Hello,

We supply vacuum fittings to laboratories and pump builders, and we want our own wing-nut clamp for KF25 pipe joints. It goes round two flanges and squeezes the seal between them. We expect to sell 100,000 a year.

The joint follows ISO 2861. The flange rims are 40 mm across and 3 mm thick, with backs tapered at 15 degrees, and the pipe hubs measure up to 28.8 mm. Between the flanges sits a centring ring with a 3.9 mm web and a 5 mm seal cord. Squeezing the seal down to the web takes about 500 N. Some joints come out 0.3 mm thinner than nominal, and the clamp must still pull those tight. Flanges and seals are sold separately.

Fitters work in cramped racks, often with one hand holding the pipe. The clamp must go on from the side, without tools, and nothing should have to be taken off it first. A light turn of 1 N m must close the seal. A strong hand reaches 2 N m, and that must not damage the clamp or stiffen its movement.

Closed and tight, including anything that sticks out or sweeps round, it may take up 90 x 70 mm across the pipe and 35 mm along it. Thin pipework carries it, so please stay under 100 g. Lines are baked at up to 120 °C, and the joint must stay tight through that. Otherwise it lives indoors and gets wiped with alcohol; rust is not acceptable.

We need a works cost of no more than 2.50 euro. Our maker is a die-casting works that buys its steel parts from outside. It can drill and tap, but has no milling capacity to spare. Assembly is one bench with two people on a single shift.

Please let us know what you propose.

Kind regards,
Purchasing, vacuum fittings

---

**From a hand on the nut to a squeezed seal**

The flange backs are wedges, so a ring with a matching groove turns radial closing into axial squeeze. With 15 degrees a side, 1 mm of radial movement closes the joint by 2 × tan 15° = 0.54 mm. I split the ring into two halves, hinged on one side of the pipe and pulled together by a screw on the other.

I put the hinge pin 29 mm from the pipe's axis and the bolt 31.5 mm from it. Each half is then a lever, and the flanges receive (29 + 31.5)/29 = 2.1 times the bolt's pull. With an M6 screw and a poor nut factor of 0.26, 1 N m gives 1000/(0.26 × 6) = 640 N in the bolt and 1.34 kN on the flanges. At a wall friction of 0.2 the squeeze is about 1.34/tan(15° + 11.3°) = 2.7 kN, against the 500 N needed.

For strength I take the smoother thread. At 2 N m and a factor of 0.2 the bolt pulls 2000/(0.2 × 6) = 1.67 kN, and the hinge carries 1.67 × 31.5/29 = 1.81 kN.

The groove is 9.9 mm wide at 40 mm diameter: two 3 mm rims and the 3.9 mm web. Its floor is 42.4 mm across, 1.2 mm clear of the rim all round. A joint that is 0.3 mm thin lets each half in by another 0.3/0.54 = 0.56 mm, so about 0.6 mm remains at the floor, and 0.2 mm before the rim's edge meets the floor's rounded corners. The lugs stand 4.5 mm apart on a nominal joint. On the thin one, the gap at the fork's tip falls by 2 × 0.56 × 66.5/29 to 1.9 mm, so the lugs don't meet before the seal is squeezed. The lips end at 34 mm diameter, 2.6 mm clear of the largest hub.

**A ring that opens sideways**

The simplest hinge is one pin through both halves. A tongue in a fork needs two different castings, and so a second die. Half-lapped ears would allow identical castings, but their middles would lie about 8 mm apart along the pipe. At 1.81 kN that is a twist of 15 N m, trying to bend the ring out of its plane.

I choose a steel link in a central slot in each ear, with a pin at each end. The pull stays in the middle plane, each pin works in double shear, and both halves can shift a little to centre themselves on the rims. With the link left straight and the free half turned a right angle about its pin, that half's nearest face is 29 − 5.5 = 23.5 mm from the pipe's axis. The rim needs 20 mm.

The link is 2 mm S355. Beside its 4.2 mm holes there is (10.5 − 4.2) × 2 = 12.6 mm² of steel, so it sees 144 MPa. Its holes are 15.2 mm apart, while the ears' holes stand 15.5 mm apart on a sealed joint. The 0.3 mm is the play on the pins, which the pull takes up, so the halves end up parallel.

**Catching the bolt while the seal is still round**

A loose bolt through plain holes in both lugs would be cheap, but the nut would have to come off every time. I hang the bolt on a pin in one lug and give the other an open fork, so that the bolt swings in from outside. Two pips, 1.2 mm tall, stand on the fork's back near its tip. They are about 10 mm apart and the washer is 11.5 mm across, so it can't slide out between them.

The difficulty is reach. Before it is squeezed, the seal holds the joint 1.1 mm too wide. Near the ends of each arc the groove's walls run almost along the closing direction, and plain walls would catch the wide joint there while the lugs are still far apart. I therefore flare the ends, so that each half comes within 3.3 mm of its seat before it touches. At the bolt that leaves a gap of 4.5 + 2 × 3.3 × 60.5/29 = 18 mm.

The bolt is 39.5 mm long from its eye. With the lugs pinched to 16 mm, the eye's half of its lug, the gap, the other lug, a pip and the washer add up to 5.5 + 16 + 11 + 1.2 + 0.8 = 34.5 mm. About four threads are left for the nut. I estimate the pinch at up to 20 N, still to be tried. The straight walls that carry the load reach about 55 degrees either side of the crown, so the part of the ring slit for the link carries no wedge load.

**Castings that need only two drilled holes**

At 200,000 halves a year, with no milling to spare, the groove and slots must come out of the die. I draw the die toward the open side of the arc. The groove widens that way, and with 2.5 degrees of draft so do the slots, so the die needs no slides. The sides have 1 degree. The two pin holes are drilled in one jig.

One casting serves as both halves, the second turned over. The free half carries an unused hole, which costs less than a second die. The material is aluminium A380. The two halves weigh about 50 g; in zinc they would weigh about 50 × 6.7/2.7 = 124 g, over the limit by themselves.

The wing nut is small enough for zinc, which would suit the cost aim and the maker's own trade. But zinc under load creeps quickly at 120 °C, and the nut would need tightening again after a bake. I therefore buy it as a brass forging, which the maker drills and taps. The link is pierced and blanked from strip. The eye bolt is cold-headed in C10C with a rolled thread. Both are plated with nickel over copper.

I buy a nickel-plated washer and three 4 x 18 mm semi-tubular rivets with nickel over copper. Only a rivet's tail deforms when it is set, so its shank stays a free pivot. The hollow ends about 2.2 mm inside the casting, well short of the shear planes.

The bench lays down one half, slides in the link and pushes a rivet through, then adds the second half and its rivet, then the bolt and the third. The three tails are rolled over with a limited stroke, so that the cheeks aren't pinched. Washer and nut go on last.

**Against the brief**

- KF25 joint, hubs to 28.8 mm: met by the groove and the 34 mm bore.
- Joint 0.3 mm thin: met at the drawn sizes only, with about 0.2 mm left at the groove's rounded corners and 1.9 mm at the lugs. A groove cast 0.2 × 0.54 = 0.11 mm too wide uses up the 0.2 mm, so its tolerance must be held inside that or its floor deepened.
- On from the side, no tools, nothing taken off: met, with 3.5 mm to spare past the rim. Nothing stops a careless hand from spinning the nut off the bolt; the bolt must be about 7 mm longer, so that the whole nut fits on it at the first catch, and its end upset after assembly. Neither is in the model yet. Tightening from the first catch takes about 13 turns.
- One hand on the pipe: to be tested. The other hand must pinch the lugs and swing the bolt in at the same time.
- Seal closed at 1 N m: met by calculation, 2.7 kN against 500 N.
- No damage at 2 N m: missed. I expect local yielding in the casting at the groove's corners and the end of the hinge slot, and the rivets' skin should just reach yield. The link and bolt have ample reserve: 144 MPa against 355 MPa in the link, and in the bolt's thread about 160 MPa, even with the whole 2 N m twisting it, against some 300 MPa for drawn C10C. The halves must be cast wider, for thicker groove walls and cheeks, and the rivets must be thicker and longer; a stress calculation at 2 N m has to set both sizes.
- Space: met. With the nut's sweep it takes 80.3 x 63.3 mm across the pipe and 28.5 mm along it; the longer bolt will add about 2.5 mm to the 63.3 mm.
- Under 100 g: to be checked again once the new sizes are set. The clamp weighs 82 g as drawn, and stronger halves and rivets must share the 18 g to spare.
- Tight through a 120 °C bake: to be tested. The brass nut avoids the quick creep of zinc, but how much of its squeeze the whole clamp keeps has still to be tried.
- No rust: to be tested, especially at the rolled rivet tails, where the plating is stretched. Wiping with alcohol attacks neither the nickel nor the bare aluminium.
- 100,000 a year on one bench: to be tested. About 1,700 hours allow 61 seconds a clamp.
- 2.50 euro: not costed. Castings, bought parts and bench time must be priced before release. The single casting, the die without slides and the bought rivets and washer serve it; the brass nut works against it.

The model that follows still has the halves and rivets at their first sizes. Please don't order dies or parts from it yet: the points still open above hold up its release, the bake and the 2 N m turn first among them.

design.py (build123d, millimetres) builds the pieces and their assembly, and ends with product, the parts list, where each made piece names the folder of its shop programs. Its other words: bodies: what moves as one, the first standing still; joins: how the copies of a body hold; joints: a tree, each at 0 in the pose drawn; holds_by: the pair that keeps a setting, or hand, or load; stops: copies that meet at the end of a range; order: each copy with the way it comes from, and how far; show: about six seconds of the product at work; stands: false if it is held, hung or bolted down; set: formed after fitting; comes_out: pulls right out; yearly: how many are made in a year; spec: the ratings, loads, sizes and flows of such a product.

FILE: design.py
from math import asin, cos, isclose, radians, sin, tan

from build123d import *


# ISO 2861 KF25 joint: two flanges with 15 degree backs on a centring ring
FLANGE_D = 40
FLANGE_TAPER = 15
FLANGE_RIM = 3
CENTRING_WEB = 3.9
SEAL_CORD = 5

# Half ring, about the flange's axis: arc toward +y, hinge ear at -x, fork at +x
RING_R = 26.75
BORE_R = 17
GROOVE_R = 21.2  # deep enough to take up a joint that is 0.4 thin
WIDTH = 16.5
JOINT_Y = 2.25  # the lugs stand twice this apart when the seal is tight
EAR_R = 5.5
PIN_Y = JOINT_Y + EAR_R
BACK_Y = PIN_Y + EAR_R
HINGE_X = -29
FORK_X = 31.5
TIP_X = 37.5
TIP_R = 1.8
EAR_SLOPE = 15
EAR_BLEND, LUG_BLEND = 5, 2.5
EDGE_R, FLOOR_R, LIP_R, MOUTH_R = 1, 0.6, 0.7, 0.5
LEAD_IN = 3.3  # the groove's flared ends let the flanges come this near to their seat before the seal is squeezed
DRAFT = 1  # on the sides and the fork's tip
PIN_HOLE = 4.1
HINGE_SLOT_W = 3.6  # it runs out through the back of the ear
BRIDGE_X, BRIDGE_Y, BRIDGE_SLOPE, BRIDGE_R = -22.3, 8.7, 15, 1.5  # a blunt bridge at the slot's end ties the lips together
FORK_SLOT_W, FORK_SLOT_X = 7.4, 25.2
SLOT_R, SLOT_DRAFT = 1, 2.5
PIP_X, PIP_Z = 35.8, 6
PIP_D, PIP_H, PIP_R, PIP_DRAFT = 2.9, 1.2, 0.6, 14
EJECTOR_D, EJECTOR_DEPTH, EJECTOR_X, EJECTOR_Z = 3.6, 0.15, 26.5, 5.9

# Bought semi-tubular rivet, JIS B 1215 thin round head 4 x 18, as set
RIVET_D = 4
HEAD_D, HEAD_H, HEAD_RIM = 7.2, 1.4, 0.3
HOLLOW_D = 2.8
HOLLOW_DEPTH, HOLLOW_POINT = 1.6, 0.6
RIM_D, RIM_H = 5.3, 0.9
GRIP = WIDTH - 2 * (EAR_R - RIM_D / 2) * tan(radians(DRAFT))

# Link, waisted like a chain plate
LINK_W, LINK_T, WAIST_R = 10.5, 2, 12
LINK_HOLE = 4.2  # punched, so wider than the drilled holes
LINK_PITCH = 2 * PIN_Y - (PIN_HOLE - RIVET_D) - (LINK_HOLE - RIVET_D)  # short by the rivets' play, which the pull takes up
WAIST_TURN = asin(LINK_PITCH / (LINK_W + 2 * WAIST_R))
WAIST_Y = (LINK_W / 2 + WAIST_R) * cos(WAIST_TURN)

# Eye bolt, along +x from the eye's centre
THREAD_D, PITCH = 6, 1
NECK_D = THREAD_D - 0.65 * PITCH
EYE_D, EYE_T = 9.5, 6.2  # a ball pressed flat; it nearly fills the fork, so that the rivet has little span to bend in
THREAD_START, BOLT_L, BOLT_CHAMFER = 8, 39.5, 0.6

# Bought M6 washer of the old JIS small series
WASHER_BORE, WASHER_D, WASHER_T = 6.5, 11.5, 0.8

# Wing nut, along +x from its bearing face
COLLAR_D, COLLAR_H, COLLAR_STEP = 10.4, 2, 0.3
HUB_D, HUB_TOP_D, HUB_H, HUB_EDGE = 10, 8.2, 10.3, 0.4
COUNTERSINK_D = 6.6
NUT_H, WING_SPAN, WING_GAP, WING_T = 22.5, 28.5, 9, 3.8
WING_BELLY = (12, 11.2)
NOTCH_X, WING_FOOT = HUB_H - 0.5, 1
WING_CORNER, WING_EDGE, WING_DRAFT = 1, 0.6, 3
PANEL_ARC = [(12, 6.4), (16, 11), (21, 12)]
PANEL_NOSE, PANEL_CORNER, PANEL_DEPTH, PANEL_SLOPE = 1.8, 1.3, 0.5, 35

LINK_OPEN, HALF_OPEN, BOLT_OPEN, NUT_TURN = 8, 27.5, 134, 5
WASHER_X = 18.2
MID_Z = HEAD_H + GRIP / 2


def outline():
    """The half ring seen along the flange's axis, square at the joint face."""
    with BuildSketch() as plan:
        Circle(RING_R)
        split(bisect_by=Plane.XZ.offset(-JOINT_Y), keep=Keep.BOTTOM)
        lean = (BACK_Y - JOINT_Y) * tan(radians(DRAFT))
        ear = (HINGE_X - EAR_R, PIN_Y + EAR_R * tan(radians(45 - EAR_SLOPE / 2)))
        Polygon((ear[0], JOINT_Y), (TIP_X, JOINT_Y), (TIP_X - lean, BACK_Y), (0, BACK_Y),
                (0, ear[1] - ear[0] * tan(radians(EAR_SLOPE))), ear, align=None)
        ear, ear_root, lug_root, tip = plan.vertices().filter_by(lambda v: v.Y > PIN_Y).sort_by(Axis.X)
        for corner, radius in ((ear, EAR_R), (ear_root, EAR_BLEND), (lug_root, LUG_BLEND), (tip, TIP_R)):
            fillet(plan.vertices().sort_by_distance(corner)[0], radius)
    return plan.sketch


def corners():
    """What rounds the ear and the fork's tip toward the joint face."""
    with BuildSketch() as waste:
        for x, radius, side in ((HINGE_X, EAR_R, Align.MAX), (TIP_X - TIP_R, TIP_R, Align.MIN)):
            with Locations((x, JOINT_Y + radius)):
                Rectangle(2 * radius, 2 * radius, align=(side, Align.MAX))
                Circle(radius, mode=Mode.SUBTRACT)
    return waste.sketch


def groove():
    """The bore between the lips, and the groove that wedges the KF25 flanges together."""
    with BuildPart() as room:
        # the flanges' backs when seated, and on their way in with the seal still round
        for y, gap in ((0, CENTRING_WEB), (-LEAD_IN, SEAL_CORD)):
            with BuildSketch(Plane.YZ):
                side = [(y - r, gap / 2 + FLANGE_RIM + (FLANGE_D / 2 - r) * tan(radians(FLANGE_TAPER))) for r in (0, RING_R)]
                Polygon(*side, *[(r, -z) for r, z in side[::-1]], align=None)
            revolve(axis=Axis((0, y, 0), (0, 0, 1)))
        Cylinder(GROOVE_R, 2 * WIDTH, rotation=(0, 0, -90), mode=Mode.INTERSECT)
        Cylinder(BORE_R, 2 * WIDTH, rotation=(0, 0, -90))
        split(bisect_by=Plane.XZ, keep=Keep.BOTTOM)
        for r, radius in ((GROOVE_R, FLOOR_R), (BORE_R, LIP_R)):
            rims = room.faces().filter_by(GeomType.CYLINDER).filter_by(lambda f: isclose(f.radius, r)).edges()
            fillet([e for e in rims if e.geom_type != GeomType.LINE and abs(e.center().Z) < WIDTH / 2], radius)
    return room.part


def slots():
    """The slots for the link and the bolt, drafted from the joint face."""
    with BuildPart() as blades:
        with BuildSketch(Plane.XZ.offset(-JOINT_Y)):
            with Locations((-BORE_R, 0)):
                Rectangle(RING_R, HINGE_SLOT_W, align=(Align.MAX, Align.CENTER))
            with Locations((FORK_SLOT_X, 0)):
                RectangleRounded(RING_R, FORK_SLOT_W, SLOT_R, align=(Align.MIN, Align.CENTER))
        extrude(amount=JOINT_Y - BORE_R, taper=SLOT_DRAFT)
        with BuildSketch() as bridge:
            Polygon((BRIDGE_X, BRIDGE_Y), (0, BRIDGE_Y - BRIDGE_X * tan(radians(BRIDGE_SLOPE))), (0, RING_R),
                    (BRIDGE_X - (RING_R - BRIDGE_Y) * tan(radians(SLOT_DRAFT)), RING_R), align=None)
            fillet(bridge.vertices().sort_by(Axis.Y)[0], BRIDGE_R)
        extrude(amount=WIDTH, both=True, mode=Mode.SUBTRACT)
        fillet([e for e in blades.edges(Select.LAST) if abs(e.center().Z) > 1], SLOT_R)
    return blades.part


def make_half_ring(drilled=True):
    with BuildPart() as half:
        extrude(outline(), amount=WIDTH / 2, both=True)
        draft(half.faces().filter_by(Axis.Z), Plane(origin=(0, JOINT_Y, 0), z_dir=(0, 1, 0)), DRAFT)
        sides = half.faces().sort_by(Axis.Z)
        fillet([e for e in sides[0].edges() + sides[-1].edges() if e.center().Y > JOINT_Y + 1], EDGE_R)
        add(groove(), mode=Mode.SUBTRACT)
        joint = half.faces().filter_by(Axis.Y).group_by(Axis.Y)[0]
        fillet([e for e in joint.edges() if abs(e.center().X) < GROOVE_R], MOUTH_R)
        extrude(corners(), amount=WIDTH, both=True, mode=Mode.SUBTRACT)
        add(slots(), mode=Mode.SUBTRACT)
        # pips that keep the washer on the fork
        with BuildSketch(Plane.XZ.offset(TIP_R - BACK_Y)):
            with Locations((PIP_X, -PIP_Z), (PIP_X, PIP_Z)):
                Circle(PIP_D / 2)
        extrude(amount=-TIP_R - PIP_H, taper=PIP_DRAFT)
        fillet(half.edges(Select.LAST).group_by(Axis.Y)[-1], PIP_R)
        # ejector marks
        with BuildSketch(Plane.XZ.offset(-JOINT_Y)):
            with GridLocations(2 * EJECTOR_X, 2 * EJECTOR_Z, 2, 2):
                Circle(EJECTOR_D / 2)
        extrude(amount=-EJECTOR_DEPTH, mode=Mode.SUBTRACT)
        if drilled:
            with Locations((HINGE_X, PIN_Y), (FORK_X, PIN_Y)):
                Hole(PIN_HOLE / 2)
    return half.part


def make_link():
    with BuildPart() as link:
        with BuildSketch():
            Rectangle(2 * WAIST_R * sin(WAIST_TURN), LINK_W * cos(WAIST_TURN))
            with GridLocations(0, 2 * WAIST_Y, 1, 2):
                Circle(WAIST_R, mode=Mode.SUBTRACT)
            with GridLocations(LINK_PITCH, 0, 2, 1):
                Circle(LINK_W / 2)
                Circle(LINK_HOLE / 2, mode=Mode.SUBTRACT)
        extrude(amount=LINK_T / 2, both=True)
    return link.part


def make_rivet():
    """As set: the head bears on z = 0, and the tail is rolled over at z = GRIP."""
    floor = GRIP - HOLLOW_DEPTH
    roll = (RIM_D - HOLLOW_D) / 4
    with BuildPart() as rivet:
        with BuildSketch(Plane.XZ):
            with BuildLine():
                Polyline((HOLLOW_D / 2, GRIP + RIM_H - roll), (HOLLOW_D / 2, floor), (0, floor - HOLLOW_POINT), (0, -HEAD_H))
                TangentArc((0, -HEAD_H), (HEAD_D / 2, -HEAD_RIM), tangent=(1, 0))
                Polyline((HEAD_D / 2, -HEAD_RIM), (HEAD_D / 2, 0), (RIVET_D / 2, 0), (RIVET_D / 2, GRIP), (RIM_D / 2, GRIP), (RIM_D / 2, GRIP + RIM_H - roll))
                CenterArc((RIM_D / 2 - roll, GRIP + RIM_H - roll), roll, 0, 180)
            make_face()
        revolve(axis=Axis.Z)
    return rivet.part


def make_eye_bolt():
    with BuildPart() as bolt:
        Sphere(EYE_D / 2, rotation=(0, 0, 180))
        Box(2 * EYE_D, 2 * EYE_D, EYE_T, mode=Mode.INTERSECT)
        with BuildSketch():
            Polygon((0, 0), (BOLT_L, 0), (BOLT_L, THREAD_D / 2 - BOLT_CHAMFER), (BOLT_L - BOLT_CHAMFER, THREAD_D / 2),
                    (THREAD_START, THREAD_D / 2), (THREAD_START, NECK_D / 2), (0, NECK_D / 2), align=None)
        revolve(axis=Axis.X)
        Hole(PIN_HOLE / 2)
    return bolt.part


def make_washer():
    with BuildPart() as washer:
        with BuildSketch(Plane.YZ):
            Circle(WASHER_D / 2)
            Circle(WASHER_BORE / 2, mode=Mode.SUBTRACT)
        extrude(amount=WASHER_T)
    return washer.part


def make_wing_nut(tapped=True):
    with BuildPart() as nut:
        # one side of one wing, drafted from its middle plane, with its thumb panel
        with BuildSketch() as wing:
            with BuildLine():
                root, tip = (COLLAR_H, WING_GAP / 2), (NUT_H, WING_SPAN / 2)
                ThreePointArc(root, WING_BELLY, tip)
                Polyline(tip, (NUT_H, WING_GAP / 2), (NOTCH_X, WING_GAP / 2), (NOTCH_X, WING_FOOT), (COLLAR_H, WING_FOOT), root)
            make_face()
            fillet(wing.vertices().filter_by(lambda v: v.X > HUB_H / 2 and v.Y > WING_GAP / 4), WING_CORNER)
        extrude(amount=WING_T / 2, dir=(0, 0, 1))
        draft(nut.faces().sort_by(Axis.Z)[1:-1], Plane.XY, WING_DRAFT)
        fillet(nut.faces().sort_by(Axis.Z)[-1].edges(), WING_EDGE)
        with BuildSketch(Plane.XY.offset(WING_T / 2)) as panel:
            with BuildLine():
                nose, _, heel = PANEL_ARC
                ThreePointArc(*PANEL_ARC)
                Polyline(heel, (heel[0], nose[1]), nose)
            make_face()
            fillet(panel.vertices().sort_by(Axis.X)[0], PANEL_NOSE)
            fillet(panel.vertices().group_by(Axis.X)[-1], PANEL_CORNER)
        extrude(amount=-PANEL_DEPTH, taper=PANEL_SLOPE, mode=Mode.SUBTRACT)
        mirror(about=Plane.XY)
        mirror(about=Plane.XZ)
        # collar and hub
        with BuildSketch(Plane.XZ) as hub:
            crown = HUB_TOP_D / 2 * tan(radians(WING_DRAFT))
            top, foot = (HUB_H, HUB_TOP_D / 2), (0, COLLAR_D / 2)
            Polygon((0, 0), (HUB_H + crown, 0), top, (COLLAR_H + COLLAR_STEP, HUB_D / 2), (COLLAR_H, COLLAR_D / 2), foot, align=None)
            fillet([hub.vertices().sort_by_distance((x, 0, r))[0] for x, r in (top, foot)], HUB_EDGE)
        revolve(axis=Axis.X)
        if tapped:
            with Locations(Plane.YZ):
                Hole(THREAD_D / 2)
                Cone(COUNTERSINK_D / 2, 0, COUNTERSINK_D / 2, align=(Align.CENTER, Align.CENTER, Align.MIN), mode=Mode.SUBTRACT)
    return nut.part


# The bolt's half lies still; the other pieces swing on their rivets
ring_at = Pos(0, 0, MID_Z)
hinge_at = ring_at * Pos(HINGE_X, PIN_Y) * Rot(Z=-LINK_OPEN)
knuckle_at = hinge_at * Pos(0, -LINK_PITCH) * Rot(Z=-HALF_OPEN)
bolt_at = ring_at * Pos(FORK_X, PIN_Y) * Rot(Z=BOLT_OPEN - 90)
under = Pos(0, 0, -GRIP / 2)

if __name__ == "__main__":
    half_ring, rivet = make_half_ring(), make_rivet()
    assembly = Compound(children=[
        ring_at * half_ring,  # Half ring-1
        knuckle_at * Rot(X=180) * Pos(-HINGE_X, -PIN_Y) * half_ring,  # Half ring-2
        hinge_at * Pos(0, -LINK_PITCH / 2) * Rot(Z=90) * make_link(),  # Link-1
        *[place * under * rivet for place in (hinge_at, knuckle_at, bolt_at)],  # Rivet
        bolt_at * make_eye_bolt(),  # Eye bolt-1
        bolt_at * Pos(WASHER_X, 0) * make_washer(),  # Washer-1
        bolt_at * Pos(WASHER_X + WASHER_T, 0) * Rot(X=NUT_TURN) * make_wing_nut(),  # Wing nut-1
    ])


def place(at):
    return list(at.position)


def turns(washer_x):
    """Degrees of the wing nut that bring the washer so far from the eye."""
    return (washer_x - WASHER_X) / PITCH * 360


UP = [0, 0, 1]
ALONG_BOLT = [sin(radians(BOLT_OPEN)), -cos(radians(BOLT_OPEN)), 0]
TOWARD_FREE_HALF = [-sin(radians(LINK_OPEN)), -cos(radians(LINK_OPEN)), 0]
LINK_RANGE, JAW_RANGE, SWING_RANGE = [-193, 38], [-173.5, 39.5], [-163, 73.5]
SEATED = LINK_PITCH + EAR_R  # the washer lies on the free half's fork
RELEASED = SEATED + 2 * PIP_H  # it swings over the pips
HAND_TORQUE, NUT_FACTOR = 2, 0.2
BOLT_PULL = 1000 * HAND_TORQUE / (NUT_FACTOR * THREAD_D)

product = {
    "name": "KF25 wing-nut vacuum clamp",
    "yearly": 100000,
    "stands": False,  # it is closed in the hand and hangs on the pipe's flanges
    "pieces": {
        "Half ring": {"folder": "half_ring", "material": "aluminium A380", "finish": "aluminium"},
        "Link": {"folder": "link", "material": "structural steel S355", "finish": "nickel"},
        "Rivet": {"bought": "semi-tubular rivet JIS B 1215 thin round head 4 x 18, nickel over copper", "material": "steel", "finish": "nickel", "set": True},
        "Eye bolt": {"folder": "eye_bolt", "material": "cold-heading steel C10C", "finish": "nickel",
                     "threads": [{"male": True, "d": THREAD_D, "pitch": PITCH, "from": [THREAD_START, 0, 0], "to": [BOLT_L, 0, 0]}]},
        "Wing nut": {"folder": "wing_nut", "material": "brass", "finish": "nickel",
                     "threads": [{"male": False, "d": THREAD_D, "pitch": PITCH, "from": [0, 0, 0], "to": [HUB_H, 0, 0]}]},
        "Washer": {"bought": "plain washer M6 old JIS small series 6.5 x 11.5 x 0.8", "material": "steel", "finish": "nickel"},
    },
    "bodies": {
        "bolt half": ["Half ring-1", "Rivet-1", "Rivet-3"],
        "link": ["Link-1"],
        "free half": ["Half ring-2", "Rivet-2"],
        "bolt": ["Eye bolt-1"],
        "nut": ["Wing nut-1", "Washer-1"],  # the washer is loose on the bolt and does not turn with the nut
    },
    # rolling swells each rivet's tail in the casting; link and bolt turn on the shanks
    "joins": [["Rivet-1", "Half ring-1", "stake"], ["Rivet-2", "Half ring-2", "stake"], ["Rivet-3", "Half ring-1", "stake"]],
    "joints": [
        {"name": "link", "type": "hinge", "on": "bolt half", "moves": "link", "at": place(hinge_at), "axis": UP, "range": LINK_RANGE, "holds_by": "hand"},
        {"name": "jaw", "type": "hinge", "on": "link", "moves": "free half", "at": place(knuckle_at), "axis": UP, "range": JAW_RANGE, "holds_by": "hand"},
        {"name": "swing", "type": "hinge", "on": "bolt half", "moves": "bolt", "at": place(bolt_at), "axis": UP, "range": SWING_RANGE, "holds_by": "hand"},
        {"name": "nut", "type": "screw", "on": "bolt", "moves": "nut", "at": place(bolt_at), "axis": ALONG_BOLT, "pitch": PITCH,
         "range": [turns(THREAD_START - WASHER_T / 2), turns(BOLT_L - WASHER_T)], "comes_out": True},  # from where the washer meets the fork to the bolt's tip
    ],
    "stops": [
        {"joint": "link", "at": LINK_RANGE[0], "between": ["Link-1", "Half ring-1"]},
        {"joint": "link", "at": LINK_RANGE[1], "between": ["Half ring-2", "Half ring-1"]},
        {"joint": "jaw", "at": JAW_RANGE[0], "between": ["Half ring-2", "Link-1"]},
        {"joint": "jaw", "at": JAW_RANGE[1], "between": ["Half ring-2", "Half ring-1"]},
        *[{"joint": "swing", "at": end, "between": ["Eye bolt-1", "Half ring-1"]} for end in SWING_RANGE],
    ],
    "order": [
        {"put": ["Half ring-1"]},
        {"put": ["Link-1"], "from": TOWARD_FREE_HALF, "travel": 20},
        {"put": ["Rivet-1"], "from": [0, 0, -1], "travel": 25},
        {"put": ["Half ring-2"], "from": TOWARD_FREE_HALF, "travel": 20},
        {"put": ["Rivet-2"], "from": [0, 0, -1], "travel": 25},
        {"put": ["Eye bolt-1"], "from": ALONG_BOLT, "travel": 20},
        {"put": ["Rivet-3"], "from": [0, 0, -1], "travel": 25},
        {"put": ["Washer-1"], "from": ALONG_BOLT, "travel": 25},
        {"put": ["Wing nut-1"], "from": ALONG_BOLT, "travel": 25},
    ],
    "show": [
        {"move": {"nut": turns(RELEASED)}, "seconds": 1.5},
        {"move": {"link": LINK_OPEN, "jaw": HALF_OPEN}, "seconds": 1.2},
        {"move": {"swing": -BOLT_OPEN}, "seconds": 1.5},
        {"move": {"nut": turns(SEATED)}, "seconds": 1.8},
    ],
    "spec": {"size": [None, None, 18.7], "grams": 82, "loads": [
        {"joint": "nut", "newton_metres": HAND_TORQUE},  # bolt and link take its pull along their own lengths
        {"on": "Eye bolt-1", "newtons": round(BOLT_PULL), "way": ALONG_BOLT},
        {"on": "Link-1", "newtons": round(BOLT_PULL * FORK_X / -HINGE_X), "way": TOWARD_FREE_HALF}]},
}
